Hello,

We sell small RC helicopters and their spares online. We need a rotary micro servo that moves the swashplate, three to a helicopter, 200,000 a year. It is a cheap product, and cost decides most arguments.

It sits between two frame arms, 14.2 mm apart and 4 mm deep, open on one flank. Across the case there is 6.4 mm. Two 1.4 mm screws, 17.5 mm apart, hold it down on the arms. Stay within 16 mm below that mounting face and 10 mm above it. With lead and plug it should weigh 1.9 g.

Our horn has a 28-tooth, 3 mm serration and a 1 mm thread-forming screw. The pushrod pulls at 5 mm radius, 7 mm above the mounting face. We need 7 mN·m held for good (1.4 N at the pushrod), 45 degrees each way for pulses of 1 to 2 ms, and 60 degrees in 0.08 s unloaded. Free play at the horn should stay under 1.5 degrees, or the helicopter wanders.

One lithium cell feeds it, 3.7 V nominal, 3.3 to 4.2 V, and it may draw 0.45 W. The flight board has a three-way socket at 1.25 mm pitch.

Customers fly in heated winter rooms and on damp summer lawns; it must not bind in either. After a crash it may sit jammed for a while and must not burn out. Spares travel loose in a bag and get pulled out by the lead, so that must not tear its joints. Customers replace a dead servo whole.

We understand you have moulding down to micro-moulding, machining, stamping, heading, grinding, die casting, printing and board assembly in reach, and the usual suppliers of motors, sensors, screws and connectors.

Regards,
Purchasing

# The design

**What the pushrod asks of the motor**

The room across the case is 6.4 mm. A 6.2 mm case with 0.5 mm walls leaves 5.2 mm inside, so a 6 mm motor is out. I take a 4 × 10 mm coreless motor: 45,000 rpm at 3.7 V, 0.065 mN·m at stall, 0.033 mN·m for good.

Five greased meshes at an estimated 95 % each pass 77 %. Holding 7 mN·m then needs at least 7 / (0.033 × 0.77) = 275 : 1. Turning 60 degrees in 0.08 s on an empty cell, where the motor makes about 40,000 rpm, allows at most 320 : 1. I settle on 298 : 1. That gives 0.033 × 298 × 0.77 = 7.6 mN·m for good.

A jammed motor would take 0.11 A. The controller holds it to 0.08 A, and to 0.06 A after a second's stall, which is 0.06² × 35 ohm = 0.13 W in the winding. At the 0.08 A limit the output gives 11.2 mN·m, and I size teeth, pins and stops for that.

**Standing the motor up**

A lying motor would need a right-angle mesh, whose depth depends on several moulded faces. Standing up, it drives plain spur gears, and only the motor needs the full depth. The box therefore ends 4.3 mm above the servo's lowest face, and a narrow housing carries on down round the motor.

The case has three tiers. The middle one has a deck 0.6 mm thick: gears above, motor, potentiometer, board and wires below. The mounting ears belong to the top cover, 0.8 mm thick with 1.6 mm holes.

**Folding five meshes into 13 mm**

With a shaft for each gear in a row, the centre distances alone add up to 13.7 mm, and the case is 13 mm long inside. So the train folds back on itself. The last three meshes all have 3.0 mm centres and climb between two axes: the output's and a 0.5 mm pin. The first gear has its own 0.4 mm pin.

Four meshes would save a gear. With the last at 2.75 : 1, the other three would need about 4.8 : 1 each. At module 0.15 an 8 : 38 pair has a wheel 5.9 mm across, too big for the room, so the loaded third mesh would drop to finer teeth. Five meshes stay: 8:22 and 9:39 in module 0.12, 9:31 and 11:29 in module 0.15, 8:22 in module 0.2. The largest wheel is 4.9 mm across and clears the walls by about 0.15 mm.

At the current limit the last mesh carries 11.2 / 2.2 = 5.1 N, so it gets the coarsest teeth and 2.7 mm of face. I estimate 45 and 38 MPa in the roots of the last two meshes, still to be tested for life. The nylon fourth gear runs in both, and nylon yields at about 45 MPa in room air, at less in damp. Before release it needs a stronger plastic, or the controller a lower limit. The long pin sees at most about 640 MPa in bending, with its ends taken as free and both tooth forces added. That calls for hard spring wire.

**An output that knows where it is**

The potentiometer sits under the deck on the output's own axis. Driven through a side gear it would add that gear's backlash to the measurement. A 0.6 mm stainless shaft is pressed into its rotor and into the output gear. One flat at each end lets wiper and stop lug go together in one way only.

The output runs in a 3.1 mm bore in the lid and, through that shaft, in the deck. A ball bearing for a 3 mm journal is about 6 mm outside and doesn't fit. A lug on the gear meets a half sleeve under the lid at 70 degrees each way, well beyond the 45 commanded. At the current limit it presses with 11.2 / 1.8 = 6.2 N.

**Plastics for thin walls and changing air**

At this volume every shell and gear is moulded. ABS keeps its size in damp air, but our moulding of it starts at 0.9 mm walls. That would leave 4.4 mm inside for a 4.9 mm wheel. Black nylon fills 0.4 to 0.5 mm walls and bends far enough for a latch.

The price is moisture. The mould allows for shrinkage and swelling, and shells are conditioned to room air before gauging. If they dry out again by 0.65 %, a 3.0 mm centre closes by 0.02 mm and takes 2 × 0.0195 × tan 25° = 0.018 mm of backlash. The second and third meshes, whose gears are all acetal, therefore have 0.02 mm. That isn't enough if a centre is also 0.01 mm short, as its tolerance allows: the third mesh then loses 0.028 mm, and the first two and the last run out as well. The first three must get about 0.01 mm more and the last 0.008 mm, which adds some 0.25 degrees at the horn.

The gears are acetal except the fourth. Its pinion is a long tube with a 0.35 mm wall at the roots, beyond our limits for acetal, so it is nylon and runs between two acetal gears.

Running fits of 0.01 mm and presses of 0.01 to 0.015 mm need micro-moulding, with bores held to ±0.005 mm. To keep features in line, the lid's bore, pin seats and pegs all stand in one mould half. The bottom cover's openings are shut-offs, so it needs no slide.

**Board, wires and the tugged lead**

The board is 7.2 × 5 × 0.6 mm and lies beside the motor, gripped by four pegs of the middle case. It carries the controller and a four-transistor bridge. Two fine wires rise from the motor's tail through the housing, and three go to the potentiometer. All stay below the deck, away from the gears.

The lead leaves through a window in the bottom cover. A barbed tongue of the middle case latches there, and its tip squeezes the 0.6 mm cores by a quarter, so that a tug meets the pinch before the solder.

**Putting it together**

1. Press both pins into the deck.
2. Press the pinion on the motor, then glue the motor in from below.
3. Press the shaft into the potentiometer, then glue that in.
4. Grease and drop in the second, first, third and fourth gears; press on the output gear.
5. Lower the top cover. Its pegs engage 1 mm before the gear pins reach their seats.
6. Solder the five wires to the board and push it between its pegs.
7. Pass the lead's bare contacts through the window and latch the bottom cover.
8. Drive one 0.8 × 14 mm screw from above and one from below, and click on the plug housing.
9. Store the centre; test travel and current.

The customer replaces the servo whole, with two frame screws, the horn's screw and a plug.

**Check against the brief**

- Frame: met. The case is 14.0 × 6.2 mm between the arms, against 14.2 × 6.4, with holes at 17.5 mm. The lead's shield stands out 0.5 mm, but below the arms.
- Height: met, 14.5 mm of 16 below the mounting face and 8.7 mm of 10 above.
- Mass: missed. Shells 0.66, motor 0.60, lead and plug 0.30, board and potentiometer 0.21, screws and pins 0.14, output gear and shaft 0.12, other gears 0.08: 2.1 g against 1.9. The walls are already as thin as nylon fills and the torque needs this motor, so I ask the buyer before release: may each servo weigh 0.25 g more with the bush named below, 0.75 g on a helicopter?
- Holding torque: the motor gives 7.6 mN·m for good against 7, by calculation. The margin is thin and rests on the estimated mesh losses; whether the plastic teeth bear it for good is to be tested.
- Travel: the stops leave 70 degrees each way; 45 degrees for pulses of 1 to 2 ms is to be tested.
- Speed: 0.066 s at 3.7 V and 0.074 s at 3.3 V from the motor's free speed; start-up and gear drag are to be tested.
- Free play: missed. Backlash alone gives 0.8 degrees; with all bearing play pushed over I estimate 1.8, and about 2 with the wider backlash named above. Tighter teeth would bind in dry air. Instead, before release, the lid's bore needs a thin metal bush, which doesn't shrink there, so that the journal can run with less than its present 0.03 mm play. It costs a part and a few hundredths of a gram and isn't in the model yet; its fit is to be worked out, and the horn's play measured on samples in dry and damp air. The potentiometer does follow the output without play.
- Power: met. The motor takes at most 4.2 V × 0.08 A = 0.34 W, which leaves 0.11 W for the controller.
- Horn and plug: 28 teeth, 3.05 mm over the tips, a pilot for the 1 mm screw and three ways at 1.25 mm. The fit isn't shown: I need a horn and the socket's type from the buyer.
- Dry and damp air, long jams, tugs on the lead: to be tested.
- Cost: not costed; parts, moulds and assembly must be priced for 200,000 a year before release. The weak spot is the micro-moulding. An ordinary mould scatters by more than any of these fits allows.

design.py (build123d, millimetres) builds the pieces and their assembly, and ends with product, the parts list, where each made piece names the folder of its shop programs. Its other words: bodies: what moves as one, the first standing still; joins: how the copies of a body hold; joints: a tree, each at 0 in the pose drawn; stops: copies that meet at the end of a range; couples: gears, screws, belts and cables; cables: drawn only; order: each copy with the way it comes from, and how far; show: about six seconds of the product at work; stands: false if it is held, hung or bolted down; mounted: what a wall, door or bench holds; part_of: the larger machine; yearly: how many are made in a year; spec: the ratings, loads, sizes and flows of such a product; drives: what moves each axis; tools: tool points with their payload. Part 1 of 2:

FILE: design.py
"""1.9 g swashplate servo. X runs from the lead to the motor, Z up the output shaft."""
import math

from build123d import *


# Fits, on the diameter. Pins hold +-0.002, bores and pegs +-0.005, teeth +0/-0.005, centres and thrust faces +-0.01
RUN_PLAY, JOURNAL_PLAY, PUSH, PRESS = 0.01, 0.03, 0.01, 0.01

# Case: three tiers, drawn in one frame
LENGTH, THICK, CORNER = 14.0, 6.2, 0.5
WALL, INSIDE_R = 0.5, 0.15
DRAFT = 0.5
Z_BOX, Z_LOW_SEAM, Z_TOP_SEAM = 4.3, 8.3, 14.5
SEAM_BREAK, LEAD_IN, BLEND = 0.12, 0.15, 0.12
Z_FLOOR = Z_BOX + WALL
POST_INSET, POST_R = 0.8, 0.8
POST_Y = THICK / 2 - POST_INSET
TOP_SCREW_AT, BOTTOM_SCREW_AT = (POST_INSET, POST_Y), (LENGTH - POST_INSET, -POST_Y)
PEGS_AT = [(POST_INSET, -POST_Y), (LENGTH - POST_INSET, POST_Y)]
POST_HOLE, PEG_HOLE, PEG_H = 0.9, 0.7, 1.8  # the pegs enter before the gear pins and the board do
CORNER_HOLES = [(TOP_SCREW_AT, POST_HOLE), (BOTTOM_SCREW_AT, POST_HOLE), *[(at, PEG_HOLE) for at in PEGS_AT]]

# Top cover
LID_W = 5.2
Z_LID, Z_PAD = 20.3, 20.45
Z_BEVEL, BEVEL_X = 19.7, 0.95
GROOVE_X, PAD_X, PAD_END_X = 6.5, 7.0, 13.0
Z_LEDGE_LOW, Z_LEDGE = 18.7, 20.0
SHOULDER_R, CHEEK_R, Z_SHOULDER = 3.0, 1.6, 18.2
NOTCH_Y, NOTCH_ANGLE, SEAT_D = 1.0, 25, 1.3
DIMPLE_AT, DIMPLE_D, DIMPLE_DEEP, PIP_D = (7.85, 0.85), 1.4, 0.2, 0.6
BUTTON_AT, BUTTON_D, BUTTON_RING_D, BUTTON_H, BUTTON_RING_DEEP = (9.5, -0.6), 1.5, 1.95, 0.12, 0.15
EAR_T, EAR_FLANK, EAR_REACH, EAR_EDGE_R, EAR_ROOT_R = 0.8, 2.3, 3.3, 0.1, 0.2
EAR_PITCH, EAR_HOLE = 17.5, 1.6  # the helicopter frame's two screws, 1.4 mm
Z_ROOF, Z_PAD_ROOF, LID_WALL = 19.3, 19.8, 0.4
SLEEVE_R, LUG_GAP = 2.1, 0.15

# Middle case
Z_DECK, DECK_T = 12.1, 0.6
Z_UNDER_DECK = Z_DECK - DECK_T
COLLAR_WALL, COLLAR_BRIDGE, COLLAR_DEEP, GLUE_PLAY = 0.5, 1.4, 2.3, 0.08
COLLAR_RIBS, COLLAR_RIB_D, COLLAR_GRIP = 4, 0.5, 0.04
PINION_WAY = 1.7
BOSS_A_D, BOSS_B_D, REST_D, REST_CUT = 0.8, 1.3, 1.8, 0.2
CLIP_W, CLIP_T, CLIP_GAP, CLIP_ANGLE, Z_CLIP = 0.8, 0.55, 0.28, -18, 5.2
TONGUE_W, TONGUE_T, TONGUE_TIP_T, Z_TONGUE_TIP, BARB, BARB_LAND = 1.7, 0.35, 0.25, 5.2, 0.4, 0.1

# Bottom cover
FOOT_X, FOOT_L, FOOT_W, FOOT_CORNER = 10.6, 5.6, 2.9, 0.2
BOX_EDGE_R, FOOT_EDGE_R = 0.25, 0.12
BARREL_D = 5.05
FOOT_WALL, FOOT_FLOOR, BARREL_BORE = 0.42, 0.5, 4.2  # 0.07 clear all round the motor's tail
FUNNEL, FUNNEL_DEEP = 0.25, 0.35
MOTOR_STOP_W, MOTOR_STOP_Y = 0.8, 1.5
SLOT_X, SLOT_W, SLOT_DEEP, Z_SLOT, SLOT_R = 12.65, 0.5, 0.75, 0.7, 0.2
SHIELD_W, SHIELD_OUT, SHIELD_R, Z_SHIELD_FOOT = 2.8, 0.5, 0.2, 4.55
WINDOW_W, Z_WINDOW, LATCH_PLAY, CATCH_PLAY = 1.9, 6.1, 0.05, 0.15
Z_EXIT, EXIT_L = 4.75, 1.3

# Gear train, 298 : 1: (module, pinion teeth, wheel teeth, wheel face, backlash) from the motor on
# Teeth, pins, shaft and journal run in a plastic-safe PAO grease; the potentiometer stays dry.
# The backlash keeps every mesh free when the nylon shells shrink in dry air.
MESHES = [(0.12, 8, 22, 0.7, 0.015), (0.12, 9, 39, 0.7, 0.02), (0.15, 9, 31, 0.8, 0.02), (0.15, 11, 29, 1.3, 0.015), (0.2, 8, 22, 2.7, 0.02)]
THIRD_PINION_FACE = 1.0  # the length that meshes
PRESSURE_ANGLE = 25
SHIFT, PINION_ADDENDUM, WHEEL_ADDENDUM, TIP_CLEARANCE = 0.3, 1.2, 0.8, 0.2  # in modules; addenda include the shift
TIER_GAP, THRUST_PLAY, END_PLAY = 0.2, 0.03, 0.1  # a stack floats three thrust plays, so that no two wheels meet
TOOTH_LEAD_IN, BORE_LEAD_IN = 0.12, 0.1
GATES, GATE_SINK = 3, 0.15  # pin gates in a ring, sunk in the flat face of each compound gear
GATE_DIMPLES = [(0.7, 0.45), (1.4, 0.7), (1.4, 0.7), (1.3, 0.7)]  # ring's radius, dimple's diameter
CENTRES = [module * (pinion + wheel) / 2 for module, pinion, wheel, *_ in MESHES]
RATIO = math.prod(wheel / pinion for _, pinion, wheel, *_ in MESHES)
FACES = [mesh[3] for mesh in MESHES]
Z_TIERS = [Z_DECK + TIER_GAP * k + sum(FACES[1:k]) for k in range(1, len(MESHES))]
Z_WHEEL = [Z_TIERS[1], *Z_TIERS]  # the first gear stands on its pinion, its wheel level with the third
Z_WHEEL_TOP = [z + face for z, face in zip(Z_WHEEL, FACES)]
Z_THRUST = Z_WHEEL_TOP[4] + TIER_GAP

OUTPUT_AT, MOTOR_AT = (3.3, 0), (10.5, 0)
PIN_B_AT = (OUTPUT_AT[0] + CENTRES[4], 0)
SPAN = math.dist(MOTOR_AT, PIN_B_AT)
PIN_A_ANGLE = math.acos((CENTRES[1] ** 2 + SPAN**2 - CENTRES[0] ** 2) / (2 * CENTRES[1] * SPAN))  # it stands off the middle
PIN_A_AT = (PIN_B_AT[0] + CENTRES[1] * math.cos(PIN_A_ANGLE), CENTRES[1] * math.sin(PIN_A_ANGLE))
AXES = [MOTOR_AT, PIN_A_AT, PIN_B_AT, OUTPUT_AT, PIN_B_AT, OUTPUT_AT]  # pinion, first to fourth gear, output
PIN_A_D, PIN_A_L, PIN_B_D, PIN_B_L, PIN_CHAMFER = 0.4, 3.2, 0.5, 8.4, 0.1
Z_PIN_A, Z_PIN_B, PIN_END_ROOM, PIN_FLOOR = 11.55, 11.0, 0.2, 0.4
DECK_SEAT_LEAD_IN, LID_SEAT_LEAD_IN = 0.06, 0.14
POST_A_D, POST_A_OFFSET, POST_RIB = 1.3, 0.24, 0.5

# Output
JOURNAL_D, Z_SPLINE = 3.1, 20.4
THRUST_D, HUB_D = 3.7, 1.2  # the output gear's upper and lower thrust faces
SPLINE_D, SPLINE_ROOT, SPLINE_TEETH, Z_SPLINE_TOP = 3.05, 2.9, 28, 22.5  # the horn's serration, its count
TIP_D, Z_TIP, SPLINE_BEVEL = 1.7, 23.2, 0.2
HORN_PILOT, HORN_PILOT_DEEP = 0.8, 2.6  # for the horn's 1 mm thread-forming screw
HUB_H = Z_WHEEL[4] - Z_WHEEL[3] - THIRD_PINION_FACE - THRUST_PLAY
TRAVEL, LUG_R = 70, 2.04  # degrees each way to the stops
HORN_R, Z_HORN, PAYLOAD_KG = 5.0, 21.5, 0.14  # where the helicopter's pushrod pulls

# Potentiometer and its shaft
POT_D, POT_H, POT_TAB_W, POT_TAB_REACH, POT_TAB_T, POT_PLAY = 4.2, 2.0, 2.5, 3.4, 0.7, 0.12
POT_ROTOR_D, POT_ROTOR_H, POT_ROTOR_PLAY, POT_FLOOR_HOLE = 2.2, 1.4, 0.06, 0.9
POT_HOLE, POT_HOLE_FLAT = 1.0, 0.3  # with the wiper at mid-track the flat faces the terminals
POT_LEG_X, POT_LEG_PITCH, POT_LEG_L, POT_LEG_W, POT_LEG_T = 3.0, 0.9, 0.4, 0.45, 0.2
SHAFT_D, Z_SHAFT_TOP, SHAFT_FLAT, SHAFT_FLAT_L, SHAFT_CHAMFER = 0.6, 18.2, 0.2, 1.8, 0.08  # flats are measured from the axis
SHAFT_HEAD_D, SHAFT_HEAD_FLAT, SHAFT_HEAD_H = POT_HOLE + PRESS, POT_HOLE_FLAT + PRESS / 2, 0.8
Z_POT = Z_UNDER_DECK - POT_H
Z_SHAFT = Z_UNDER_DECK - END_PLAY - SHAFT_HEAD_H

# Motor
MOTOR_D, MOTOR_L, MOTOR_SHAFT_D, MOTOR_SHAFT_OUT, MOTOR_SHAFT_IN, MOTOR_EDGE_R = 4.0, 10.0, 0.5, 1.5, 8.0, 0.25
MOTOR_NOSE_D, MOTOR_NOSE_H, MOTOR_CAP_D, MOTOR_CAP_SUNK, MOTOR_LEAD_R = 1.5, 0.4, 3.5, 0.2, 0.45
MOTOR_TAIL_R, MOTOR_SHAFT_CHAMFER = 0.1, 0.06
MOTOR_RPM, MOTOR_STALL_NM = 45000, 0.000065
MOTOR_RATED_NM = 0.000033  # for good: 0.06 A, 0.13 W in 35 ohms, the winding some 40 K warm
MOTOR_PEAK_NM = 0.75 * MOTOR_STALL_NM  # the controller's limit, 0.08 A; a warm winding still gives it on 3.3 V
MESH_EFFICIENCY = 0.95  # greased, with its bearings
Z_MOTOR = Z_DECK - 0.8
PINION_HUB_D, Z_PINION = 1.4, 11.85
PINION_PRESS = 0.015  # on the diameter: the hub still grips the shaft of a hot motor
PINION_HUB_H, PINION_H = Z_WHEEL[0] - TIER_GAP - Z_PINION, Z_WHEEL_TOP[0] + TIER_GAP - Z_PINION

# Board
BOARD_X, BOARD_L, BOARD_W, BOARD_T, Z_BOARD = 1.2, 7.2, 5.0, 0.6, 6.9
BOARD_CUT_X, BOARD_CUT_Y, BOARD_PLAY = 1.9, 1.3, 0.1
LEAD_HOLES = {"orange": (0.95, 0.95), "red": (0.95, 0), "brown": (0.95, -0.95)}
LEAD_HOLE_D = 0.4
MOTOR_PADS = {"black": (6.4, 0.3), "white": (6.4, -0.9)}
POT_PADS = [(4.95, -1.7), (5.75, -1.7), (6.55, -1.7)]
RIBS_X, RIB_W, RIB_Y = (3.3, 7.4), 0.7, 2.15
NEST_D, NEST_Y, NEST_GRIP, NEST_POINT = 0.6, 2.15, 0.03, 0.4
CUT_ANGLE = math.atan2(BOARD_CUT_Y, BOARD_CUT_X)
NEST_X = (BOARD_X + BOARD_CUT_X - (BOARD_W / 2 - NEST_Y) / math.tan(CUT_ANGLE) - (NEST_D / 2 - NEST_GRIP) / math.sin(CUT_ANGLE),
          BOARD_X + BOARD_L + NEST_D / 2 - NEST_GRIP)
LOOP_R, LOOP_PITCH, Z_LOOP = 1.9, 0.35, 8.9

# Case screws
SCREW_D, SCREW_PITCH, SCREW_HEAD_D, SCREW_HEAD_H, SCREW_CROWN = 0.8, 0.25, 1.5, 0.7, 0.3
SCREW_L, SCREW_THREAD_L, SCREW_PILOT, SCREW_TIP_ROOM = 14.0, 4.5, 0.64, 0.55
RECESS_L, RECESS_W, RECESS_DEEP = 1.05, 0.25, 0.45

# Lead and plug: three ways at 1.25 mm pitch, for the flight board's servo socket
CORE_D, WIRE_D = 0.6, 0.3
COIL_R, COIL_Z, COIL_HEADING = 3.4, 3.75, 117
COIL_SPINE = [(-7.9, -1.7), (-9.2, -0.8), (-10.3, 0.2), (-11.7, 1.5), (-13.0, 2.8), (-12.8, 3.7), (-13.9, 5.4), (-14.5, 6.8), (-13.8, 7.9)]  # at each half turn
PLUG_PLAN, PLUG_TILT = (-6.3, 17.0), 32
PLUG_PITCH, PLUG_L, PLUG_W, PLUG_T = 1.25, 4.4, 4.0, 2.2
PLUG_FLANGE_W, PLUG_FLANGE_L, PLUG_KEY_W, PLUG_KEY_H = 5.5, 0.7, 0.5, 0.4
CONTACT_W, CONTACT_H, CONTACT_L, CONTACT_SUNK, CONTACT_T, PIN_MOUTH = 0.85, 1.2, 3.0, 0.9, 0.12, 0.5

UP = (Align.CENTER, Align.CENTER, Align.MIN)
DOWN = (Align.CENTER, Align.CENTER, Align.MAX)
FROM_X = (Align.MIN, Align.CENTER)
LEAN = math.tan(math.radians(DRAFT))


def level(z):
    return Plane.XY.offset(z)


def polar(r, degrees):
    return r * math.cos(math.radians(degrees)), r * math.sin(math.radians(degrees))


def hanging(z):
    """A level whose normal points down."""
    return Plane((0, 0, z), x_dir=(1, 0, 0), z_dir=(0, 0, -1))


def case_outline(plane, inset=0.0):
    with BuildSketch(plane) as outline:
        with Locations((LENGTH / 2, 0)):
            RectangleRounded(LENGTH - 2 * inset, THICK - 2 * inset, CORNER)
    return outline.sketch


def room_outline(plane, inset=WALL):
    """The inside of a tier, between its four corner posts."""
    with BuildSketch(plane) as outline:
        with Locations((LENGTH / 2, 0)):
            Rectangle(LENGTH - 2 * inset, THICK - 2 * inset)
        with Locations(TOP_SCREW_AT, BOTTOM_SCREW_AT, *PEGS_AT):
            Circle(POST_R, mode=Mode.SUBTRACT)
        fillet(outline.vertices(), INSIDE_R)
    return outline.sketch


def foot_outline(plane, barrel_d, inset=0.0):
    """The motor housing: a barrel with a wire channel on either side."""
    with BuildSketch(plane) as outline:
        with Locations((FOOT_X, 0)):
            Rectangle(FOOT_L - 2 * inset, FOOT_W - 2 * inset)
        with Locations(MOTOR_AT):
            Circle(barrel_d / 2)
        corners = [v for v in outline.vertices() if abs(v.Y) > WALL]
        fillet(corners, INSIDE_R if inset else FOOT_CORNER)
    return outline.sketch


def d_outline(plane, d, flat):
    """A round with one flat, which faces +X."""
    with BuildSketch(plane) as outline:
        Circle(d / 2)
        with Locations((flat, 0)):
            Rectangle(d, d, align=FROM_X, mode=Mode.SUBTRACT)
    return outline.sketch


def toothing(module, teeth, shift, addendum, dedendum, backlash):
    """Involute spur teeth with fully rounded roots, the first one on +X."""
    alpha = math.radians(PRESSURE_ANGLE)
    pitch_r = module * teeth / 2
    base_r, tip_r, root_r = pitch_r * math.cos(alpha), pitch_r + module * addendum, pitch_r - module * dedendum

    def roll(r):
        return math.acos(min(base_r / r, 1))

    def half_angle(r):
        return (math.pi / 2 + 2 * shift * math.tan(alpha) - backlash / module / 2) / teeth + math.tan(alpha) - alpha - math.tan(roll(r)) + roll(r)

    def flank(r, side, turn=0.0):
        return polar(r, turn + side * math.degrees(half_angle(r)))

    # The root's round touches both flanks at their foot
    foot_r = root_r
    for _ in range(10):
        gap = math.pi / teeth - half_angle(foot_r)
        foot_r = root_r / (math.cos(gap) - math.sin(gap) * math.tan(math.pi / 4 - (gap + roll(foot_r)) / 2))
    start_r, pitch = max(base_r, foot_r), 360 / teeth
    radii = [start_r + (tip_r - start_r) * (k / 4) ** 1.5 for k in range(5)]
    tooth = [Edge.make_three_point_arc(*[flank(r, side) for r in radii[k:k + 3]]) for side in (-1, 1) for k in (0, 2)]
    tooth += [Edge.make_line(flank(tip_r, -1), flank(tip_r, 1)), Edge.make_three_point_arc(flank(foot_r, 1), polar(root_r, pitch / 2), flank(foot_r, -1, pitch))]
    if foot_r < base_r:
        tooth += [Edge.make_line(flank(foot_r, side), flank(base_r, side)) for side in (-1, 1)]
    return Face(Wire([edge.rotate(Axis.Z, k * pitch) for k in range(teeth) for edge in tooth]))


def pinion_teeth(mesh):
    module, teeth, _, _, backlash = MESHES[mesh]
    return toothing(module, teeth, SHIFT, PINION_ADDENDUM, WHEEL_ADDENDUM + TIP_CLEARANCE, backlash)


def wheel_teeth(mesh):
    module, _, teeth, _, backlash = MESHES[mesh]
    return toothing(module, teeth, -SHIFT, WHEEL_ADDENDUM, PINION_ADDENDUM + TIP_CLEARANCE, backlash)


def tooth_ends(mesh, z):
    """What is bevelled off a pinion's end: its wheel slides into mesh over it, and the land that stays is a thrust face."""
    module, teeth = MESHES[mesh][:2]
    land_r, outer_r = module * (teeth / 2 - WHEEL_ADDENDUM), module * (teeth / 2 + PINION_ADDENDUM + TIP_CLEARANCE)
    with BuildPart() as bevel:
        with BuildSketch(Plane.XZ):
            Polygon((land_r, z), (outer_r, z - TOOTH_LEAD_IN), (outer_r, z), align=None)
        revolve(axis=Axis.Z)
    return bevel.part


def gate_dimples(mesh):
    """Dimples in a wheel's flat face, in which the gates break off below the running face."""
    ring_r, d = GATE_DIMPLES[mesh]
    with BuildPart() as dimples:
        with PolarLocations(ring_r, GATES):
            Cone(d / 2, d / 2 - GATE_SINK / 3, GATE_SINK, align=UP)
    return dimples.part


def gear_room():
    """The hollow of the top cover."""
    with BuildPart() as room:
        extrude(room_outline(level(Z_TOP_SEAM)), Z_PAD_ROOF - Z_TOP_SEAM, taper=DRAFT)
        with BuildSketch(Plane.XZ):
            with BuildLine():
                Polyline((LENGTH, Z_SHOULDER - 1), (LENGTH, Z_TOP_SEAM), (0, Z_TOP_SEAM), (0, Z_ROOF), (PAD_X + WALL, Z_ROOF),
                         (PAD_X + 2 * WALL, Z_PAD_ROOF), (PAD_END_X - WALL, Z_PAD_ROOF), close=True)
            make_face()
        extrude(amount=THICK, both=True, mode=Mode.INTERSECT)
        with BuildSketch(Plane.XZ.offset(LID_W / 2 - LID_WALL), Plane.XZ.offset(LID_WALL - LID_W / 2 - 1)):
            Polygon((0, Z_LEDGE_LOW - WALL), (GROOVE_X, Z_LEDGE - WALL), (LENGTH, Z_LEDGE - WALL), (LENGTH, Z_PAD), (0, Z_PAD), align=None)
        extrude(amount=1, mode=Mode.SUBTRACT)
    return room.part


def make_top_cover():
    with BuildPart() as cover:
        extrude(case_outline(level(Z_TOP_SEAM)), Z_TIP - Z_TOP_SEAM, taper=DRAFT)
        # Side view: bevel, low lid, groove, pad and round shoulder
        with BuildSketch(Plane.XZ):
            with BuildLine():
                Polyline((LENGTH, Z_SHOULDER), (LENGTH, Z_TOP_SEAM), (0, Z_TOP_SEAM), (0, Z_BEVEL), (BEVEL_X, Z_LID), (GROOVE_X, Z_LID),
                         (GROOVE_X, Z_LEDGE), (PAD_X, Z_LEDGE), (PAD_X, Z_PAD), (PAD_END_X, Z_PAD))
                RadiusArc((PAD_END_X, Z_PAD), (LENGTH, Z_SHOULDER), SHOULDER_R)
            make_face()
        extrude(amount=THICK, both=True, mode=Mode.INTERSECT)
        # Both flanks step back above a sloping ledge; the screw's corner stays full
        with BuildPart(mode=Mode.SUBTRACT):
            with BuildSketch(Plane.XZ.offset(LID_W / 2), Plane.XZ.offset(-LID_W / 2 - 1)):
                with BuildLine():
                    Polyline((LENGTH, Z_LEDGE - CHEEK_R), (LENGTH, Z_TIP), (0, Z_TIP), (0, Z_LEDGE_LOW), (GROOVE_X, Z_LEDGE), (LENGTH - CHEEK_R, Z_LEDGE))
                    RadiusArc((LENGTH - CHEEK_R, Z_LEDGE), (LENGTH, Z_LEDGE - CHEEK_R), CHEEK_R)
                make_face()
            extrude(amount=1)
            with Locations((0, 0, Z_LEDGE_LOW - 1)):
                Box(2 * POST_INSET, THICK, Z_BEVEL - Z_LEDGE_LOW + 1, align=Align.MIN, mode=Mode.SUBTRACT)
        # Blends round lid and pad, down the shoulder and the near corner, and along both ledges
        rims = cover.edges().filter_by_position(Axis.Z, Z_LID - 0.01, Z_PAD + 0.01)
        shoulders = [e for e in cover.edges().filter_by(GeomType.CIRCLE) if math.isclose(e.radius, SHOULDER_R)]
        corner = cover.edges().filter_by_position(Axis.Y, -LID_W / 2 - 0.01, -LID_W / 2 + 0.01).filter_by_position(Axis.X, 0, BEVEL_X)
        fillet([*rims, *shoulders, *corner], BLEND)
        ledges = cover.edges().filter_by_position(Axis.Z, Z_LEDGE_LOW, Z_PAD).filter_by(lambda e: abs(e.center().Y) > THICK / 2 - BLEND and e.length > CHEEK_R)
        fillet(ledges, BLEND)
        # Slanting notch with the screw's seat
        with Locations(Location((0, NOTCH_Y, Z_BEVEL), (0, 0, NOTCH_ANGLE))):
            Box(LENGTH, THICK, 1, align=(Align.CENTER, Align.MIN, Align.MIN), mode=Mode.SUBTRACT)
        with Locations((*TOP_SCREW_AT, Z_BEVEL)):
            Cylinder(SEAT_D / 2, Z_LEDGE - Z_BEVEL, align=UP)
        # Ears, with a rounded rim and a blend at the root
        with BuildSketch(level(Z_TOP_SEAM)):
            with BuildLine():
                near = ThreePointArc((-EAR_FLANK, THICK / 2), (-EAR_REACH, 0), (-EAR_FLANK, -THICK / 2))
                far = ThreePointArc((LENGTH + EAR_FLANK, -THICK / 2), (LENGTH + EAR_REACH, 0), (LENGTH + EAR_FLANK, THICK / 2))
                Line(near @ 1, far @ 0)
                Line(far @ 1, near @ 0)
            make_face()
        extrude(amount=EAR_T, dir=(0, 0, 1), taper=DRAFT)
        ear_edges = cover.edges().filter_by_position(Axis.Z, Z_TOP_SEAM + EAR_T - 0.01, Z_TOP_SEAM + EAR_T + 0.01)
        fillet([e for e in ear_edges if abs(e.center().X - LENGTH / 2) > LENGTH / 2 + EAR_FLANK], EAR_EDGE_R)
        with BuildSketch(Plane.XZ):
            for x, out in (LEAN * EAR_T, -1), (LENGTH - LEAN * EAR_T, 1):
                with Locations((x, Z_TOP_SEAM + EAR_T)):
                    Rectangle(2 * EAR_ROOT_R, 2 * EAR_ROOT_R)
                with Locations((x + out * EAR_ROOT_R, Z_TOP_SEAM + EAR_T + EAR_ROOT_R)):
                    Circle(EAR_ROOT_R, mode=Mode.SUBTRACT)
        extrude(amount=LID_W / 2, both=True)
        with Locations((LENGTH / 2, 0, Z_TOP_SEAM)), GridLocations(EAR_PITCH, 0, 2, 1):
            Cylinder(EAR_HOLE / 2, EAR_T, align=UP, mode=Mode.SUBTRACT)
        fillet(cover.edges(Select.LAST).filter_by(GeomType.CIRCLE).group_by(Axis.Z)[-1], EAR_EDGE_R)
        add(gear_room(), mode=Mode.SUBTRACT)
        # Half sleeve under the lid: thrust face for the output gear, its ends are the stops
        with BuildSketch(level(Z_THRUST)):
            with Locations(OUTPUT_AT):
                Circle(SLEEVE_R)
                Rectangle(2 * SLEEVE_R, LID_W, align=FROM_X, mode=Mode.INTERSECT)
                Rectangle(COLLAR_BRIDGE, LID_W, align=FROM_X)
            with Locations(PIN_B_AT):
                Circle(BOSS_B_D / 2)
                Rectangle(BOSS_B_D, BOSS_B_D, align=(Align.MAX, Align.CENTER))
        extrude(amount=Z_ROOF - Z_THRUST)
        with Locations((*OUTPUT_AT, Z_THRUST)):
            Cylinder(JOURNAL_D / 2, Z_PAD - Z_THRUST, align=UP, mode=Mode.SUBTRACT)
            Cone(JOURNAL_D / 2 + LEAD_IN, JOURNAL_D / 2, LEAD_IN, align=UP, mode=Mode.SUBTRACT)
        # Post that holds the first gear down, tied to the flank by a rib, and the seats of both pins
        z_post = Z_WHEEL_TOP[0] + THRUST_PLAY
        post = Vector(PIN_A_AT) + Vector(polar(POST_A_OFFSET, math.degrees(PIN_A_ANGLE)))
        with Locations((post.X, post.Y, z_post)):
            Cone(POST_A_D / 2, POST_A_D / 2 + LEAN * (Z_PAD_ROOF - z_post), Z_PAD_ROOF + END_PLAY - z_post, align=UP)
        with BuildSketch(hanging(Z_PAD_ROOF + END_PLAY)):
            with Locations((post.X, -post.Y)):
                Rectangle(POST_RIB, LID_W / 2 + END_PLAY - post.Y, align=(Align.CENTER, Align.MAX))
        extrude(amount=Z_PAD_ROOF + END_PLAY - Z_TOP_SEAM, taper=DRAFT)
        for at, d, mouth, end in (PIN_A_AT, PIN_A_D, z_post, Z_PIN_A + PIN_A_L), (PIN_B_AT, PIN_B_D, Z_THRUST, Z_PIN_B + PIN_B_L):
            with Locations((*at, mouth)):
                Cylinder((d - PUSH) / 2, end + PIN_END_ROOM - mouth, align=UP, mode=Mode.SUBTRACT)
                Cone((d - PUSH) / 2 + LID_SEAT_LEAD_IN, (d - PUSH) / 2, LID_SEAT_LEAD_IN, align=UP, mode=Mode.SUBTRACT)
        # Dimple with its pip, and round button on the pad
        with Locations((*DIMPLE_AT, Z_PAD)):
            Cone(DIMPLE_D / 2 - DIMPLE_DEEP, DIMPLE_D / 2, DIMPLE_DEEP, align=DOWN, mode=Mode.SUBTRACT)
            Cylinder(PIP_D / 2, DIMPLE_DEEP, align=DOWN)
        with Locations((*BUTTON_AT, Z_PAD - BUTTON_RING_DEEP)):
            Cone(BUTTON_D / 2 + BUTTON_RING_DEEP / 3, BUTTON_RING_D / 2, BUTTON_RING_DEEP, align=UP, mode=Mode.SUBTRACT)
            Cylinder(BUTTON_D / 2, BUTTON_RING_DEEP + BUTTON_H, align=UP)
        fillet(cover.edges().group_by(Axis.Z)[-1], BUTTON_H)
        # One screw passes, the other bites; pegs in the two other corners
        with Locations((*TOP_SCREW_AT, Z_TOP_SEAM)):
            Cylinder(POST_HOLE / 2, Z_PAD - Z_TOP_SEAM, align=UP, mode=Mode.SUBTRACT)
        with Locations((*BOTTOM_SCREW_AT, Z_TOP_SEAM)):
            Cylinder(SCREW_PILOT / 2, Z_BOX + SCREW_L + SCREW_TIP_ROOM - Z_TOP_SEAM, align=UP, mode=Mode.SUBTRACT)
        with Locations(*[(*at, Z_TOP_SEAM) for at in PEGS_AT]):
            Cylinder((PEG_HOLE + PUSH) / 2, PEG_H, align=DOWN)
        chamfer(cover.edges().group_by(Axis.Z)[0], LEAD_IN)
    return cover.part


def make_middle_case():
    with BuildPart() as case:
        extrude(case_outline(level(Z_LOW_SEAM)), Z_TOP_SEAM - Z_LOW_SEAM, taper=DRAFT)
        chamfer(case.edges().group_by(Axis.Z)[-1], SEAM_BREAK)
        # Room below the deck, with the potentiometer's pocket and the motor's collar
        with BuildPart(mode=Mode.SUBTRACT):
            extrude(room_outline(level(Z_LOW_SEAM)), Z_UNDER_DECK - Z_LOW_SEAM, taper=DRAFT)
            with BuildSketch(level(Z_POT)):
                with Locations(OUTPUT_AT):
                    Circle(POT_D / 2 + COLLAR_WALL)
                Rectangle(OUTPUT_AT[0] + COLLAR_BRIDGE, THICK, align=FROM_X)
                with Locations(OUTPUT_AT):
                    Circle((POT_D + POT_PLAY) / 2, mode=Mode.SUBTRACT)
                    Rectangle(POT_TAB_REACH, POT_TAB_W + POT_PLAY, align=FROM_X, mode=Mode.SUBTRACT)
            extrude(amount=POT_H, mode=Mode.SUBTRACT)
            with BuildSketch(level(Z_MOTOR - COLLAR_DEEP)):
                with Locations(MOTOR_AT):
                    Circle(MOTOR_D / 2 + COLLAR_WALL)
                with Locations((NEST_X[1], 0)):  # the collar's block takes in the ribs of the board's rear pegs
                    Rectangle(LENGTH, THICK, align=FROM_X)
            extrude(amount=Z_UNDER_DECK - Z_MOTOR + COLLAR_DEEP, mode=Mode.SUBTRACT)
        with Locations((*MOTOR_AT, Z_MOTOR)):
            Cylinder((MOTOR_D + GLUE_PLAY) / 2, COLLAR_DEEP, align=DOWN, mode=Mode.SUBTRACT)
            Cylinder(PINION_WAY / 2, Z_DECK - Z_MOTOR, align=UP, mode=Mode.SUBTRACT)
        # Ribs in the collar centre the motor without play; the glue lies between them
        with Locations((*MOTOR_AT, Z_MOTOR - COLLAR_DEEP)):
            with PolarLocations((MOTOR_D - COLLAR_GRIP + COLLAR_RIB_D) / 2, COLLAR_RIBS, start_angle=45):
                Cylinder(COLLAR_RIB_D / 2, COLLAR_DEEP, align=UP)
            Cone(MOTOR_D / 2 + LEAD_IN, MOTOR_D / 2 - COLLAR_GRIP, 2 * LEAD_IN, align=UP, mode=Mode.SUBTRACT)
        # Clip that holds the white motor wire on the can, straight over its channel
        with BuildSketch(Plane((*MOTOR_AT, 0), x_dir=(*polar(1, CLIP_ANGLE), 0), z_dir=(*polar(1, CLIP_ANGLE - 90), 0))):
            inner = MOTOR_D / 2 + CLIP_GAP
            Polygon((inner + LEAD_IN, Z_CLIP), (inner + CLIP_T, Z_CLIP), (inner + CLIP_T, Z_MOTOR), (inner, Z_MOTOR), (inner, Z_CLIP + 2 * LEAD_IN), align=None)
        extrude(amount=CLIP_W / 2, both=True)
        # Tray above the deck, with a rest under each of the three lowest gears
        extrude(room_outline(level(Z_DECK)), Z_TOP_SEAM - Z_DECK, mode=Mode.SUBTRACT)
        z_boss = Z_TIERS[0] - THRUST_PLAY
        for at, d, top in (PIN_A_AT, BOSS_A_D, z_boss), (PIN_B_AT, BOSS_B_D, z_boss), (OUTPUT_AT, REST_D, Z_TIERS[1] - THRUST_PLAY):
            with Locations((*at, Z_DECK)):
                Cylinder(d / 2, top - Z_DECK, align=UP)
        with Locations((OUTPUT_AT[0] + REST_CUT, 0, Z_DECK)):
            Box(REST_D, REST_D, Z_TIERS[1] - Z_DECK, align=(Align.MIN, Align.CENTER, Align.MIN), mode=Mode.SUBTRACT)
        with Locations((*PIN_B_AT, Z_UNDER_DECK)):
            Cylinder(BOSS_B_D / 2, Z_UNDER_DECK - Z_PIN_B + PIN_FLOOR, align=DOWN)
        # Press seats of both pins and the output's lower bearing
        for at, d, z in (PIN_A_AT, PIN_A_D - PRESS, Z_PIN_A), (PIN_B_AT, PIN_B_D - PRESS, Z_PIN_B):
            with Locations((*at, z_boss)):
                Cylinder(d / 2, z_boss - z, align=DOWN, mode=Mode.SUBTRACT)
                Cone(d / 2, d / 2 + DECK_SEAT_LEAD_IN, DECK_SEAT_LEAD_IN, align=DOWN, mode=Mode.SUBTRACT)
        with Locations((*OUTPUT_AT, Z_UNDER_DECK)):
            r = (SHAFT_D + RUN_PLAY) / 2
            Cylinder(r, Z_TIERS[1] - Z_UNDER_DECK, align=UP, mode=Mode.SUBTRACT)
            Cone(r + BORE_LEAD_IN, r, BORE_LEAD_IN, align=UP, mode=Mode.SUBTRACT)
        for at, d in CORNER_HOLES:
            with Locations((*at, Z_LOW_SEAM)):
                Cylinder(d / 2, Z_TOP_SEAM - Z_LOW_SEAM, align=UP, mode=Mode.SUBTRACT)
        for at in PEGS_AT:
            with Locations(Plane((*at, Z_LOW_SEAM)), Plane((*at, Z_TOP_SEAM), z_dir=(0, 0, -1))):
                Cone(PEG_HOLE / 2 + LEAD_IN, PEG_HOLE / 2, LEAD_IN, align=UP, mode=Mode.SUBTRACT)
        # Fingers against which the board is pushed
        with BuildSketch(Plane.YZ.offset(RIBS_X[0] - RIB_W / 2), Plane.YZ.offset(RIBS_X[1] - RIB_W / 2)):
            inner, z_tip = THICK / 2 - WALL, Z_BOARD + BOARD_T
            Polygon((RIB_Y, z_tip), (inner - END_PLAY, z_tip), (inner - END_PLAY, Z_LOW_SEAM), (inner + END_PLAY, Z_LOW_SEAM),
                    (inner + END_PLAY, Z_UNDER_DECK), (RIB_Y, Z_UNDER_DECK), align=None)
            mirror(about=Plane.YZ)
        extrude(amount=RIB_W)
        # Four pointed pegs grip the board by its slanting and rear edges, so that it stays put while the cover goes on
        with BuildSketch(level(Z_LOW_SEAM)):
            with Locations(*[(x, NEST_Y) for x in NEST_X]):
                Circle(NEST_D / 2)
                Rectangle(NEST_D, NEST_D, align=(Align.CENTER, Align.MIN))
            mirror(about=Plane.XZ)
        extrude(amount=Z_UNDER_DECK - Z_LOW_SEAM)
        for x in NEST_X:
            with Locations((x, 0, Z_BOARD)), GridLocations(0, 2 * NEST_Y, 1, 2):
                Cylinder(NEST_D / 2, Z_LOW_SEAM - Z_BOARD, align=UP)
                Cone(NEST_D / 2 - LEAD_IN, NEST_D / 2, NEST_POINT, align=DOWN)
        # Latch tongue, tapered from the wall: its barb catches in the shield's window, its tip squeezes the lead by a quarter
        with BuildSketch(Plane.XZ):
            z_catch = Z_WINDOW - CATCH_PLAY
            Polygon((0, Z_LOW_SEAM), (0, z_catch), (-BARB, z_catch), (-BARB, z_catch - BARB_LAND), (TONGUE_T - TONGUE_TIP_T, Z_TONGUE_TIP),
                    (TONGUE_T, Z_TONGUE_TIP), (WALL, Z_LOW_SEAM), align=None)
        extrude(amount=TONGUE_W / 2, both=True)
    return case.part


def foot_slot():
    """The slot in the outer wire channel's near wall, which runs on up through the floor."""
    with BuildPart() as slot:
        with BuildSketch(hanging(Z_FLOOR)):
            with Locations((SLOT_X, FOOT_W / 2 + END_PLAY)):
                Rectangle(SLOT_W, SLOT_DEEP, align=(Align.CENTER, Align.MAX))
        extrude(amount=Z_FLOOR - Z_SLOT, taper=DRAFT)
        fillet(slot.edges().group_by(Axis.Z)[0].filter_by(Axis.Y), SLOT_R)
    return slot.part


def make_bottom_cover():
    with BuildPart() as cover:
        extrude(case_outline(hanging(Z_LOW_SEAM)), Z_LOW_SEAM - Z_BOX, taper=DRAFT)
        fillet(cover.edges().group_by(Axis.Z)[0], BOX_EDGE_R)
        extrude(foot_outline(hanging(Z_BOX), BARREL_D), Z_BOX, taper=DRAFT)
        fillet(cover.edges().group_by(Axis.Z)[0], FOOT_EDGE_R)
        extrude(room_outline(hanging(Z_LOW_SEAM)), Z_LOW_SEAM - Z_FLOOR, taper=DRAFT, mode=Mode.SUBTRACT)
        chamfer(cover.faces().sort_by(Axis.Z)[-1].inner_wires()[0].edges(), SEAM_BREAK)
        extrude(foot_outline(hanging(Z_FLOOR), BARREL_BORE, FOOT_WALL), Z_FLOOR - FOOT_FLOOR, taper=DRAFT, mode=Mode.SUBTRACT)
        # A funnel leads the motor into the barrel and its wires into the channels
        with Locations((*MOTOR_AT, Z_FLOOR)):
            Cone(BARREL_BORE / 2 - FUNNEL, BARREL_BORE / 2 + FUNNEL, 2 * FUNNEL_DEEP, align=DOWN, mode=Mode.SUBTRACT)
        with BuildSketch(hanging(Z_FLOOR)):
            with Locations((FOOT_X, 0)):
                RectangleRounded(FOOT_L - 2 * (FOOT_WALL - FUNNEL), FOOT_W - 2 * (FOOT_WALL - FUNNEL), FUNNEL + 2 * INSIDE_R)
        extrude(amount=FUNNEL_DEEP + END_PLAY, taper=math.degrees(math.atan2(FUNNEL, FUNNEL_DEEP)), mode=Mode.SUBTRACT)
        add(foot_slot(), mode=Mode.SUBTRACT)
        # Stops under the motor's rim keep it in mesh and off its wires, should the glue let go
        with BuildSketch(level(FOOT_FLOOR)):
            with Locations((MOTOR_AT[0], MOTOR_STOP_Y)):
                Rectangle(MOTOR_STOP_W, MOTOR_STOP_W, align=(Align.CENTER, Align.MIN))
            mirror(about=Plane.XZ)
        extrude(amount=Z_MOTOR - MOTOR_L - TIER_GAP - FOOT_FLOOR)
        # Shield over the latch, with the window through which the lead leaves
        with BuildSketch(hanging(Z_LOW_SEAM)):
            with Locations((-SHIELD_OUT, 0)):
                RectangleRounded(SHIELD_OUT + 2 * SHIELD_R, SHIELD_W, SHIELD_R, align=FROM_X)
        extrude(amount=Z_LOW_SEAM - Z_SHIELD_FOOT, taper=DRAFT)
        with Locations((-LATCH_PLAY, 0, Z_EXIT)):
            Box(EXIT_L, WINDOW_W, Z_WINDOW - Z_EXIT, align=(Align.MIN, Align.CENTER, Align.MIN), mode=Mode.SUBTRACT)
        with Locations((-LATCH_PLAY, 0, Z_WINDOW)):
            Box(EXIT_L, WINDOW_W, Z_LOW_SEAM - Z_WINDOW, align=(Align.MIN, Align.CENTER, Align.MIN), mode=Mode.SUBTRACT)
            Box(SHIELD_OUT, WINDOW_W, Z_WINDOW - Z_BOX, align=(Align.MAX, Align.CENTER, Align.MAX), mode=Mode.SUBTRACT)
        # The shield's rim leads the barb in
        with BuildSketch(Plane.XZ):
            Polygon((-LATCH_PLAY, Z_LOW_SEAM), (-LATCH_PLAY - LEAD_IN, Z_LOW_SEAM), (-LATCH_PLAY, Z_LOW_SEAM - 2 * LEAD_IN), align=None)
        extrude(amount=WINDOW_W / 2, both=True, mode=Mode.SUBTRACT)
        # Ledges that keep the board between its pegs
        with BuildSketch(level(Z_FLOOR)):
            with Locations(*[(x, RIB_Y) for x in RIBS_X]):
                Rectangle(RIB_W, RIB_W, align=(Align.CENTER, Align.MIN))
            mirror(about=Plane.XZ)
        extrude(amount=Z_BOARD - BOARD_PLAY - Z_FLOOR)
        # One screw passes, the other bites; pegs in the two other corners
        with Locations((*BOTTOM_SCREW_AT, Z_LOW_SEAM)):
            Cylinder(POST_HOLE / 2, Z_LOW_SEAM - Z_BOX, align=DOWN, mode=Mode.SUBTRACT)
        with Locations((*TOP_SCREW_AT, Z_LOW_SEAM)):
            Cylinder(SCREW_PILOT / 2, Z_LOW_SEAM - Z_LEDGE + SCREW_L + SCREW_TIP_ROOM, align=DOWN, mode=Mode.SUBTRACT)
        with Locations(*[(*at, Z_LOW_SEAM) for at in PEGS_AT]):
            Cylinder((PEG_HOLE + PUSH) / 2, PEG_H, align=UP)
        chamfer(cover.edges().group_by(Axis.Z)[-1], LEAD_IN)
    return cover.part


def make_motor_pinion():
    """The hub is pressed on the motor's plain shaft, down to the floor of its bore; the teeth above it are solid."""
    with BuildPart() as pinion:
        Cylinder(PINION_HUB_D / 2, PINION_HUB_H, align=UP)
        extrude(pinion_teeth(0), PINION_H, dir=(0, 0, 1))
        add(tooth_ends(0, PINION_H), mode=Mode.SUBTRACT)
        r = (MOTOR_SHAFT_D - PINION_PRESS) / 2
        Cylinder(r, Z_MOTOR + MOTOR_SHAFT_OUT - Z_PINION, align=UP, mode=Mode.SUBTRACT)
        Cone(r + BORE_LEAD_IN, r, BORE_LEAD_IN, align=UP, mode=Mode.SUBTRACT)
    return pinion.part


def compound_gear(mesh, axle_d, height):
    """The wheel of one mesh and the pinion of the next."""
    r = (axle_d + RUN_PLAY) / 2
    with BuildPart() as gear:
        extrude(wheel_teeth(mesh), FACES[mesh], dir=(0, 0, 1))
        extrude(pinion_teeth(mesh + 1), height, dir=(0, 0, 1))
        add(tooth_ends(mesh + 1, height), mode=Mode.SUBTRACT)
        Hole(r)
        with Locations(level(0), hanging(height)):
            Cone(r + BORE_LEAD_IN, r, BORE_LEAD_IN, align=UP, mode=Mode.SUBTRACT)
        add(gate_dimples(mesh), mode=Mode.SUBTRACT)
    return gear.part


def make_first_gear():
    return compound_gear(0, PIN_A_D, Z_WHEEL_TOP[0] - Z_WHEEL[1])


def make_second_gear():
    return compound_gear(1, PIN_B_D, Z_WHEEL[3] - THRUST_PLAY - Z_WHEEL[1])


def make_third_gear():
    return compound_gear(2, SHAFT_D, Z_WHEEL[3] + THIRD_PINION_FACE - Z_WHEEL[2])


def make_fourth_gear():
    return compound_gear(3, PIN_B_D, Z_THRUST - THRUST_PLAY - Z_WHEEL[3])


def make_output_gear():
    base, face = Z_WHEEL[4], FACES[4]
    with BuildPart() as gear:
        extrude(wheel_teeth(4), face, dir=(0, 0, 1))
        Cylinder(HUB_D / 2, HUB_H, align=DOWN)
        Cylinder(THRUST_D / 2, Z_THRUST - THRUST_PLAY - base, align=UP)
        Cylinder((JOURNAL_D - JOURNAL_PLAY) / 2, Z_SPLINE - base, align=UP)
        with BuildSketch(level(Z_SPLINE - base)):
            with BuildLine():
                quarter, mean = 90 / SPLINE_TEETH, (SPLINE_D + SPLINE_ROOT) / 2
                for k, crown in enumerate([SPLINE_D, SPLINE_ROOT] * SPLINE_TEETH):
                    ThreePointArc(polar(mean / 2, (2 * k - 1) * quarter), polar(crown / 2, 2 * k * quarter), polar(mean / 2, (2 * k + 1) * quarter))
            make_face()
        extrude(amount=Z_SPLINE_TOP - Z_SPLINE)
        # The serration's end is bevelled, for the lid's bore and the horn
        with BuildSketch(Plane.XZ):
            with Locations((JOURNAL_D / 2, Z_SPLINE_TOP - base)):
                Polygon((0, 0), (-SPLINE_BEVEL, 0), (0, -SPLINE_BEVEL), align=None)
        revolve(axis=Axis.Z, mode=Mode.SUBTRACT)
        with Locations((0, 0, Z_SPLINE_TOP - base)):
            Cylinder(TIP_D / 2, Z_TIP - Z_SPLINE_TOP, align=UP)
        chamfer(gear.edges().group_by(Axis.Z)[-1], LEAD_IN)
        with Locations((0, 0, Z_TIP - base)):
            Hole(HORN_PILOT / 2, HORN_PILOT_DEEP)
        # Stop lug opposite the mesh
        with BuildSketch(level(face)):
            Polygon((0, 0), polar(2 * LUG_R, 90 + TRAVEL), polar(2 * LUG_R, 270 - TRAVEL), align=None)
            Circle(LUG_R, mode=Mode.INTERSECT)
        extrude(amount=Z_ROOF - LUG_GAP - Z_WHEEL_TOP[4])
        # Socket that is pressed on the potentiometer shaft; its one flat lies opposite the lug
        r = (SHAFT_D - PRESS) / 2
        with Locations((0, 0, -HUB_H)):
            Cylinder(r, Z_SHAFT_TOP - SHAFT_FLAT_L + END_PLAY - base + HUB_H, align=UP, mode=Mode.SUBTRACT)
            Cone(r + BORE_LEAD_IN, r, BORE_LEAD_IN, align=UP, mode=Mode.SUBTRACT)
        extrude(d_outline(level(0), 2 * r, SHAFT_FLAT - PRESS / 2), Z_SHAFT_TOP - base, mode=Mode.SUBTRACT)
    return gear.part


def gear_pin(d, length):
    with BuildPart() as pin:
        Cylinder(d / 2, length, align=UP)
        chamfer(pin.edges().filter_by(GeomType.CIRCLE), PIN_CHAMFER)
    return pin.part


def make_short_pin():
    return gear_pin(PIN_A_D, PIN_A_L)


def make_long_pin():
    return gear_pin(PIN_B_D, PIN_B_L)


def make_potentiometer_shaft():
    """One flat at each end, both on one side: wiper and stop lug go together in one way only."""
    length = Z_SHAFT_TOP - Z_SHAFT
    with BuildPart() as shaft:
        Cylinder(SHAFT_HEAD_D / 2, SHAFT_HEAD_H, align=UP)
        Cylinder(SHAFT_D / 2, length, align=UP)
        rims = shaft.edges().filter_by(GeomType.CIRCLE).sort_by(Axis.Z)
        chamfer([rims[0], rims[-1]], SHAFT_CHAMFER)
        for flat, z, height in (SHAFT_HEAD_FLAT, 0, SHAFT_HEAD_H), (SHAFT_FLAT, length - SHAFT_FLAT_L, SHAFT_FLAT_L):
            with Locations((flat, 0, z)):
                Box(SHAFT_HEAD_D, SHAFT_HEAD_D, height, align=(Align.MIN, Align.CENTER, Align.MIN), mode=Mode.SUBTRACT)
    return shaft.part


def make_potentiometer_body():
    with BuildPart() as body:
        Cylinder(POT_D / 2, POT_H, align=UP)
        chamfer(body.edges().group_by(Axis.Z)[-1], 2 * LEAD_IN)
        Box(POT_TAB_REACH, POT_TAB_W, POT_TAB_T, align=(Align.MIN, Align.CENTER, Align.MIN))
        with Locations((POT_LEG_X, 0)), GridLocations(0, POT_LEG_PITCH, 1, 3):
            Box(POT_LEG_T, POT_LEG_W, POT_LEG_L, align=DOWN)
        with Locations((0, 0, POT_H)):
            Cylinder((POT_ROTOR_D + POT_ROTOR_PLAY) / 2, POT_ROTOR_H + 2 * END_PLAY, align=DOWN, mode=Mode.SUBTRACT)
            Hole(POT_FLOOR_HOLE / 2)  # an anvil backs the shaft through it while the output gear is pressed on
    return body.part


def make_potentiometer_rotor():
    with BuildPart() as rotor:
        Cylinder(POT_ROTOR_D / 2, POT_ROTOR_H, align=DOWN)
        extrude(d_outline(level(0), POT_HOLE, POT_HOLE_FLAT), -POT_ROTOR_H, mode=Mode.SUBTRACT)
        chamfer(rotor.faces().sort_by(Axis.Z)[-1].inner_wires()[0].edges(), BORE_LEAD_IN)
    return rotor.part


def make_motor_can():
    with BuildPart() as can:
        Cylinder(MOTOR_D / 2, MOTOR_L, align=DOWN)
        fillet(can.edges().group_by(Axis.Z)[-1], MOTOR_EDGE_R)
        fillet(can.edges().group_by(Axis.Z)[0], MOTOR_TAIL_R)
        Cylinder(MOTOR_NOSE_D / 2, MOTOR_NOSE_H, align=UP)
        with Locations((0, 0, -MOTOR_L)):
            Cylinder(MOTOR_CAP_D / 2, MOTOR_CAP_SUNK, align=UP, mode=Mode.SUBTRACT)
        with Locations((0, 0, MOTOR_NOSE_H)):
            Hole((MOTOR_SHAFT_D + RUN_PLAY) / 2, MOTOR_SHAFT_IN + MOTOR_NOSE_H + END_PLAY)
    return can.part


def make_motor_shaft():
    with BuildPart() as shaft:
        with Locations((0, 0, MOTOR_SHAFT_OUT)):
            Cylinder(MOTOR_SHAFT_D / 2, MOTOR_SHAFT_OUT + MOTOR_SHAFT_IN, align=DOWN)
        chamfer(shaft.edges().group_by(Axis.Z)[-1], MOTOR_SHAFT_CHAMFER)
    return shaft.part


def board_corners():
    half = [(0, BOARD_W / 2 - BOARD_CUT_Y), (BOARD_CUT_X, BOARD_W / 2), (BOARD_L, BOARD_W / 2)]
    return [(x, -y) for x, y in half] + half[::-1]


def make_control_board():
    with BuildPart() as board:
        with BuildSketch():
            Polygon(*board_corners(), align=None)
            with Locations(*LEAD_HOLES.values()):
                Circle(LEAD_HOLE_D / 2, mode=Mode.SUBTRACT)
        extrude(amount=BOARD_T)
    return board.part


def make_case_screw():
    with BuildPart() as screw:
        Cylinder(SCREW_HEAD_D / 2, SCREW_HEAD_H, align=UP)
        fillet(screw.edges().group_by(Axis.Z)[-1], SCREW_CROWN)
        with BuildSketch(Plane.XZ, Plane.YZ):
            Polygon((-RECESS_L / 2, SCREW_HEAD_H), (-RECESS_W, SCREW_HEAD_H - RECESS_DEEP), (RECESS_W, SCREW_HEAD_H - RECESS_DEEP), (RECESS_L / 2, SCREW_HEAD_H), align=None)
        extrude(amount=RECESS_W / 2, both=True, mode=Mode.SUBTRACT)
        Cylinder(SCREW_D / 2, SCREW_L, align=DOWN)
        chamfer(screw.edges().group_by(Axis.Z)[0], LEAD_IN)
    return screw.part


def make_plug_housing():
    """The wires enter at x = 0, the ways lie side by side along Z."""
    along_x = (Align.MIN, Align.CENTER, Align.CENTER)
    with BuildPart() as housing:
        Box(PLUG_L, PLUG_T, PLUG_W, align=along_x)
        chamfer(housing.edges().group_by(Axis.X)[-1], LEAD_IN)
        Box(PLUG_FLANGE_L, PLUG_T, PLUG_FLANGE_W, align=along_x)
        with Locations(*[(PLUG_FLANGE_L, (PLUG_T + PLUG_KEY_H) / 2, side * (PLUG_W - PLUG_KEY_W) / 2) for side in (1, -1)]):
            Box(PLUG_L - 2 * PLUG_FLANGE_L, PLUG_KEY_H, PLUG_KEY_W, align=along_x)
        with Locations(*[(0, 0, way * PLUG_PITCH) for way in (1, 0, -1)]):
            Box(CONTACT_SUNK + CONTACT_L, CONTACT_H, CONTACT_W, align=along_x, mode=Mode.SUBTRACT)
            Box(PLUG_L, PIN_MOUTH, PIN_MOUTH, align=along_x, mode=Mode.SUBTRACT)
    return housing.part


def make_plug_contacts():
    with BuildPart() as contacts:
        with BuildSketch(Plane.YZ.offset(CONTACT_SUNK)), GridLocations(0, PLUG_PITCH, 1, 3):
            Rectangle(CONTACT_H, CONTACT_W)
            Rectangle(CONTACT_H - 2 * CONTACT_T, CONTACT_W - 2 * CONTACT_T, mode=Mode.SUBTRACT)
        extrude(amount=CONTACT_L)
    return contacts.part


def gear_turns():
    """How far each gear, from the pinion to the output, is turned so that its teeth lie in the gaps of the next."""
    turns = [0.0]
    for mesh in reversed(range(len(MESHES))):
        _, pinion, wheel, *_ = MESHES[mesh]
        toward = math.degrees(math.atan2(AXES[mesh][1] - AXES[mesh + 1][1], AXES[mesh][0] - AXES[mesh + 1][0]))
        turns.insert(0, toward + 180 + 180 / pinion - (turns[0] - toward) * wheel / pinion)
    return turns


def gear_place(k, z):
    return Location((*AXES[k], z), (0, 0, gear_turns()[k] % 360))

PLUG_PLACE = Location((*PLUG_PLAN, polar(PLUG_FLANGE_W / 2, PLUG_TILT)[0]), (0, -PLUG_TILT, 0))
PLUG_WAYS = {"orange": 1, "red": 0, "brown": -1}

if __name__ == "__main__":
    screw = make_case_screw()
    assembly = Compound(children=[
        Location((0, 0, 0)) * make_middle_case(),  # Middle case-1
        Location((0, 0, 0)) * make_top_cover(),  # Top cover-1
        Location((0, 0, 0)) * make_bottom_cover(),  # Bottom cover-1
        Location((*MOTOR_AT, Z_MOTOR)) * make_motor_can(),  # Motor can-1
        Location((*MOTOR_AT, Z_MOTOR)) * make_motor_shaft(),  # Motor shaft-1
        gear_place(0, Z_PINION) * make_motor_pinion(),  # Motor pinion-1
        Location((*PIN_A_AT, Z_PIN_A)) * make_short_pin(),  # Short pin-1
        Location((*PIN_B_AT, Z_PIN_B)) * make_long_pin(),  # Long pin-1
        gear_place(1, Z_WHEEL_TOP[0]) * Rot(180, 0, 0) * make_first_gear(),  # First gear-1
        gear_place(2, Z_WHEEL[1]) * make_second_gear(),  # Second gear-1
        gear_place(3, Z_WHEEL[2]) * make_third_gear(),  # Third gear-1
        gear_place(4, Z_WHEEL[3]) * make_fourth_gear(),  # Fourth gear-1
        gear_place(5, Z_WHEEL[4]) * make_output_gear(),  # Output gear-1
        Location((*OUTPUT_AT, Z_SHAFT)) * make_potentiometer_shaft(),  # Potentiometer shaft-1
        Location((*OUTPUT_AT, Z_POT)) * make_potentiometer_body(),  # Potentiometer body-1
        Location((*OUTPUT_AT, Z_SHAFT + SHAFT_HEAD_H)) * make_potentiometer_rotor(),  # Potentiometer rotor-1
        Location((BOARD_X, 0, Z_BOARD)) * make_control_board(),  # Control board-1
        Location((*TOP_SCREW_AT, Z_LEDGE), (0, 0, 20)) * screw,  # Case screw-1
        Location((*BOTTOM_SCREW_AT, Z_BOX), (180, 0, 0)) * screw,  # Case screw-2
        PLUG_PLACE * make_plug_housing(),  # Plug housing-1
        PLUG_PLACE * make_plug_contacts(),  # Plug contacts-1
    ])


def cable(d, finish, points, start, end):
    """A cable on the case through the points, which leaves and arrives in the given directions."""
    points = [Vector(p) for p in points]
    ways = [Vector(start), *((c - b).normalized() + (b - a).normalized() for a, b, c in zip(points, points[1:], points[2:])), Vector(end)]
    return {"d": d, "finish": finish, "through": [["case", [round(v, 2) for v in p], [round(v, 2) for v in w.normalized()]] for p, w in zip(points, ways)]}


# From the window up to the coil: the middle core, and the step from it to the next
LEAD_RISE = [((-1.6, -0.15, 4.9), (0, 0.6, 0.1)), ((-3.1, -0.5, 5.55), (-0.05, 0.6, 0)), ((-4.9, -0.9, 6.55), (-0.1, 0.6, -0.1)), ((-6.9, -1.5, 7.1), (-0.2, 0.55, -0.1)),
             ((-8.8, -2.15, 7.0), (-0.25, 0.55, -0.05))]
# Beyond the coil the cores part, and each finds its own way to the plug
LEAD_TAILS = {
    "orange": [(-15.9, 8.3, 6.7), (-17.4, 8.6, 5.0), (-17.9, 9.3, 2.7), (-16.7, 10.5, 1.0), (-13.6, 13.0, 0.8), (-9.8, 16.0, 2.0)],
    "red": [(-15.3, 7.6, 6.8), (-16.9, 7.5, 4.2), (-16.9, 7.8, 2.1), (-15.9, 8.6, 0.7), (-13.2, 11.4, 0.5), (-9.3, 15.8, 1.2)],
    "brown": [(-16.0, 6.9, 6.5), (-17.6, 7.2, 5.3), (-17.8, 8.2, 3.1), (-16.1, 9.4, 1.5), (-12.6, 11.1, 1.2), (-8.2, 15.5, 0.5)],
}


def lead_core(colour, finish):
    way, (hole_x, hole_y) = PLUG_WAYS[colour], LEAD_HOLES[colour]
    x, y, z = BOARD_X + hole_x, way * CORE_D, Z_EXIT + CORE_D / 2
    bend = 3 * CORE_D
    sag = bend - polar(bend, 45)[0]
    points = [(x, hole_y, Z_BOARD + BOARD_T / 2), (x, hole_y, z + bend), (x - sag, (y + hole_y) / 2, z + sag), (x - bend, y, z), (-SHIELD_OUT, y, z)]
    points += [Vector(at) + Vector(spread) * way for at, spread in LEAD_RISE]
    across, side = Vector(*polar(way * CORE_D, COIL_HEADING)), Vector(*polar(1, COIL_HEADING + 90))
    steps = 4 * (len(COIL_SPINE) - 1)
    for k in range(1, steps + 1):
        half_turn = min(k // 4, len(COIL_SPINE) - 2)
        a, b = Vector(*COIL_SPINE[half_turn], COIL_Z), Vector(*COIL_SPINE[half_turn + 1], COIL_Z)
        rise, out = polar(COIL_R, 45 * k)
        points.append(a + (b - a) * (k / 4 - half_turn) + across + side * out + Vector(0, 0, rise))
    points += LEAD_TAILS[colour] + [(PLUG_PLACE * Location((x, 0, way * PLUG_PITCH))).position for x in (0, CONTACT_SUNK + CONTACT_L / 3)]
    run, rise = polar(1, PLUG_TILT)
    return cable(CORE_D, finish, points, (0, 0, -1), (run, 0, rise))


# Each motor wire turns under the motor's tail, where it is tacked with glue, and rises in one channel.
# The black one runs straight to its pad; the white one lies in the slot, passes under its clip and goes on round the can.
MOTOR_WIRE_WAYS = {
    "black": [(9.82, 0.1, 0.9), (9.2, 0.38, 0.67), (8.58, 0.68, 1.1), (8.46, 0.74, 1.9), (8.45, 0.74, 4.8), (8.36, 0.6, 5.9)],
    "white": [(11.2, 0, 0.9), (11.9, -0.2, 0.67), (12.55, -0.7, 1.0), (12.7, -1.25, 2.1), (12.7, -1.25, 3.4), (12.55, -0.75, 4.8), (12.5, -0.78, 5.7),
              (12.17, -1.38, 6.5), (11.43, -1.97, 6.5), (10.5, -2.18, 6.3), (9.57, -1.97, 6.2), (8.83, -1.42, 6.4), (8.3, -1.02, 6.7)],
}


def motor_wire(colour, side):
    tail = (MOTOR_AT[0] + side * MOTOR_LEAD_R, 0, Z_MOTOR - MOTOR_L + MOTOR_CAP_SUNK)
    pad = (BOARD_X + MOTOR_PADS[colour][0], MOTOR_PADS[colour][1], Z_BOARD - WIRE_D / 2)
    return cable(WIRE_D, colour + " plastic", [tail, *MOTOR_WIRE_WAYS[colour], pad], (0, 0, -1), (-1, 0, 0))


def potentiometer_wire(k, finish):
    """It lies in a loop under the potentiometer, so that the board lifts out far enough to be soldered."""
    leg = (OUTPUT_AT[0] + POT_LEG_X - POT_LEG_T / 2, (1 - k) * POT_LEG_PITCH, Z_POT - POT_LEG_L + WIRE_D / 2)
    pad = (BOARD_X + POT_PADS[k][0], POT_PADS[k][1], Z_BOARD + BOARD_T + WIRE_D / 2)
    r = LOOP_R - k * LOOP_PITCH
    loop = [Vector(OUTPUT_AT[0], 0, Z_LOOP) + Vector(polar(r, degrees)) for degrees in range(90, 271, 45)]
    points = [leg, (leg[0] - 5 * WIRE_D, (leg[1] + r) / 2, Z_LOOP), *loop, (pad[0] - 4 * WIRE_D, -r, (Z_LOOP + pad[2]) / 2), pad]
    return cable(WIRE_D, finish, points, (-1, 0, 0), (1, -0.3 * k, 0))


GEARS = ["Motor pinion-1", "First gear-1", "Second gear-1", "Third gear-1", "Fourth gear-1", "Output gear-1"]
SPINDLES = ["rotor", "first gear", "second gear", "third gear", "fourth gear", "output"]
MOTOR = "coreless motor 4 x 10, plain shaft 0.5, 3.7 V, 45000 rpm, 0.11 A at stall"
POTENTIOMETER = "hollow-shaft servo potentiometer 4.2 x 2, D hole 1.0, 5k linear, 200 deg"
PLUG = "wire plug 1.25 mm pitch, 3 ways, 1 A, with crimp contacts"
GAIN = RATIO * MESH_EFFICIENCY ** len(MESHES)
PUSHROD_AT = [OUTPUT_AT[0], -HORN_R, Z_HORN]
ABOVE, BELOW = [0, 0, 1], [0, 0, -1]

product = {
    "name": "Sub-micro swashplate servo, 1.9 g",
    "yearly": 200000,
    "part_of": "RC helicopter",
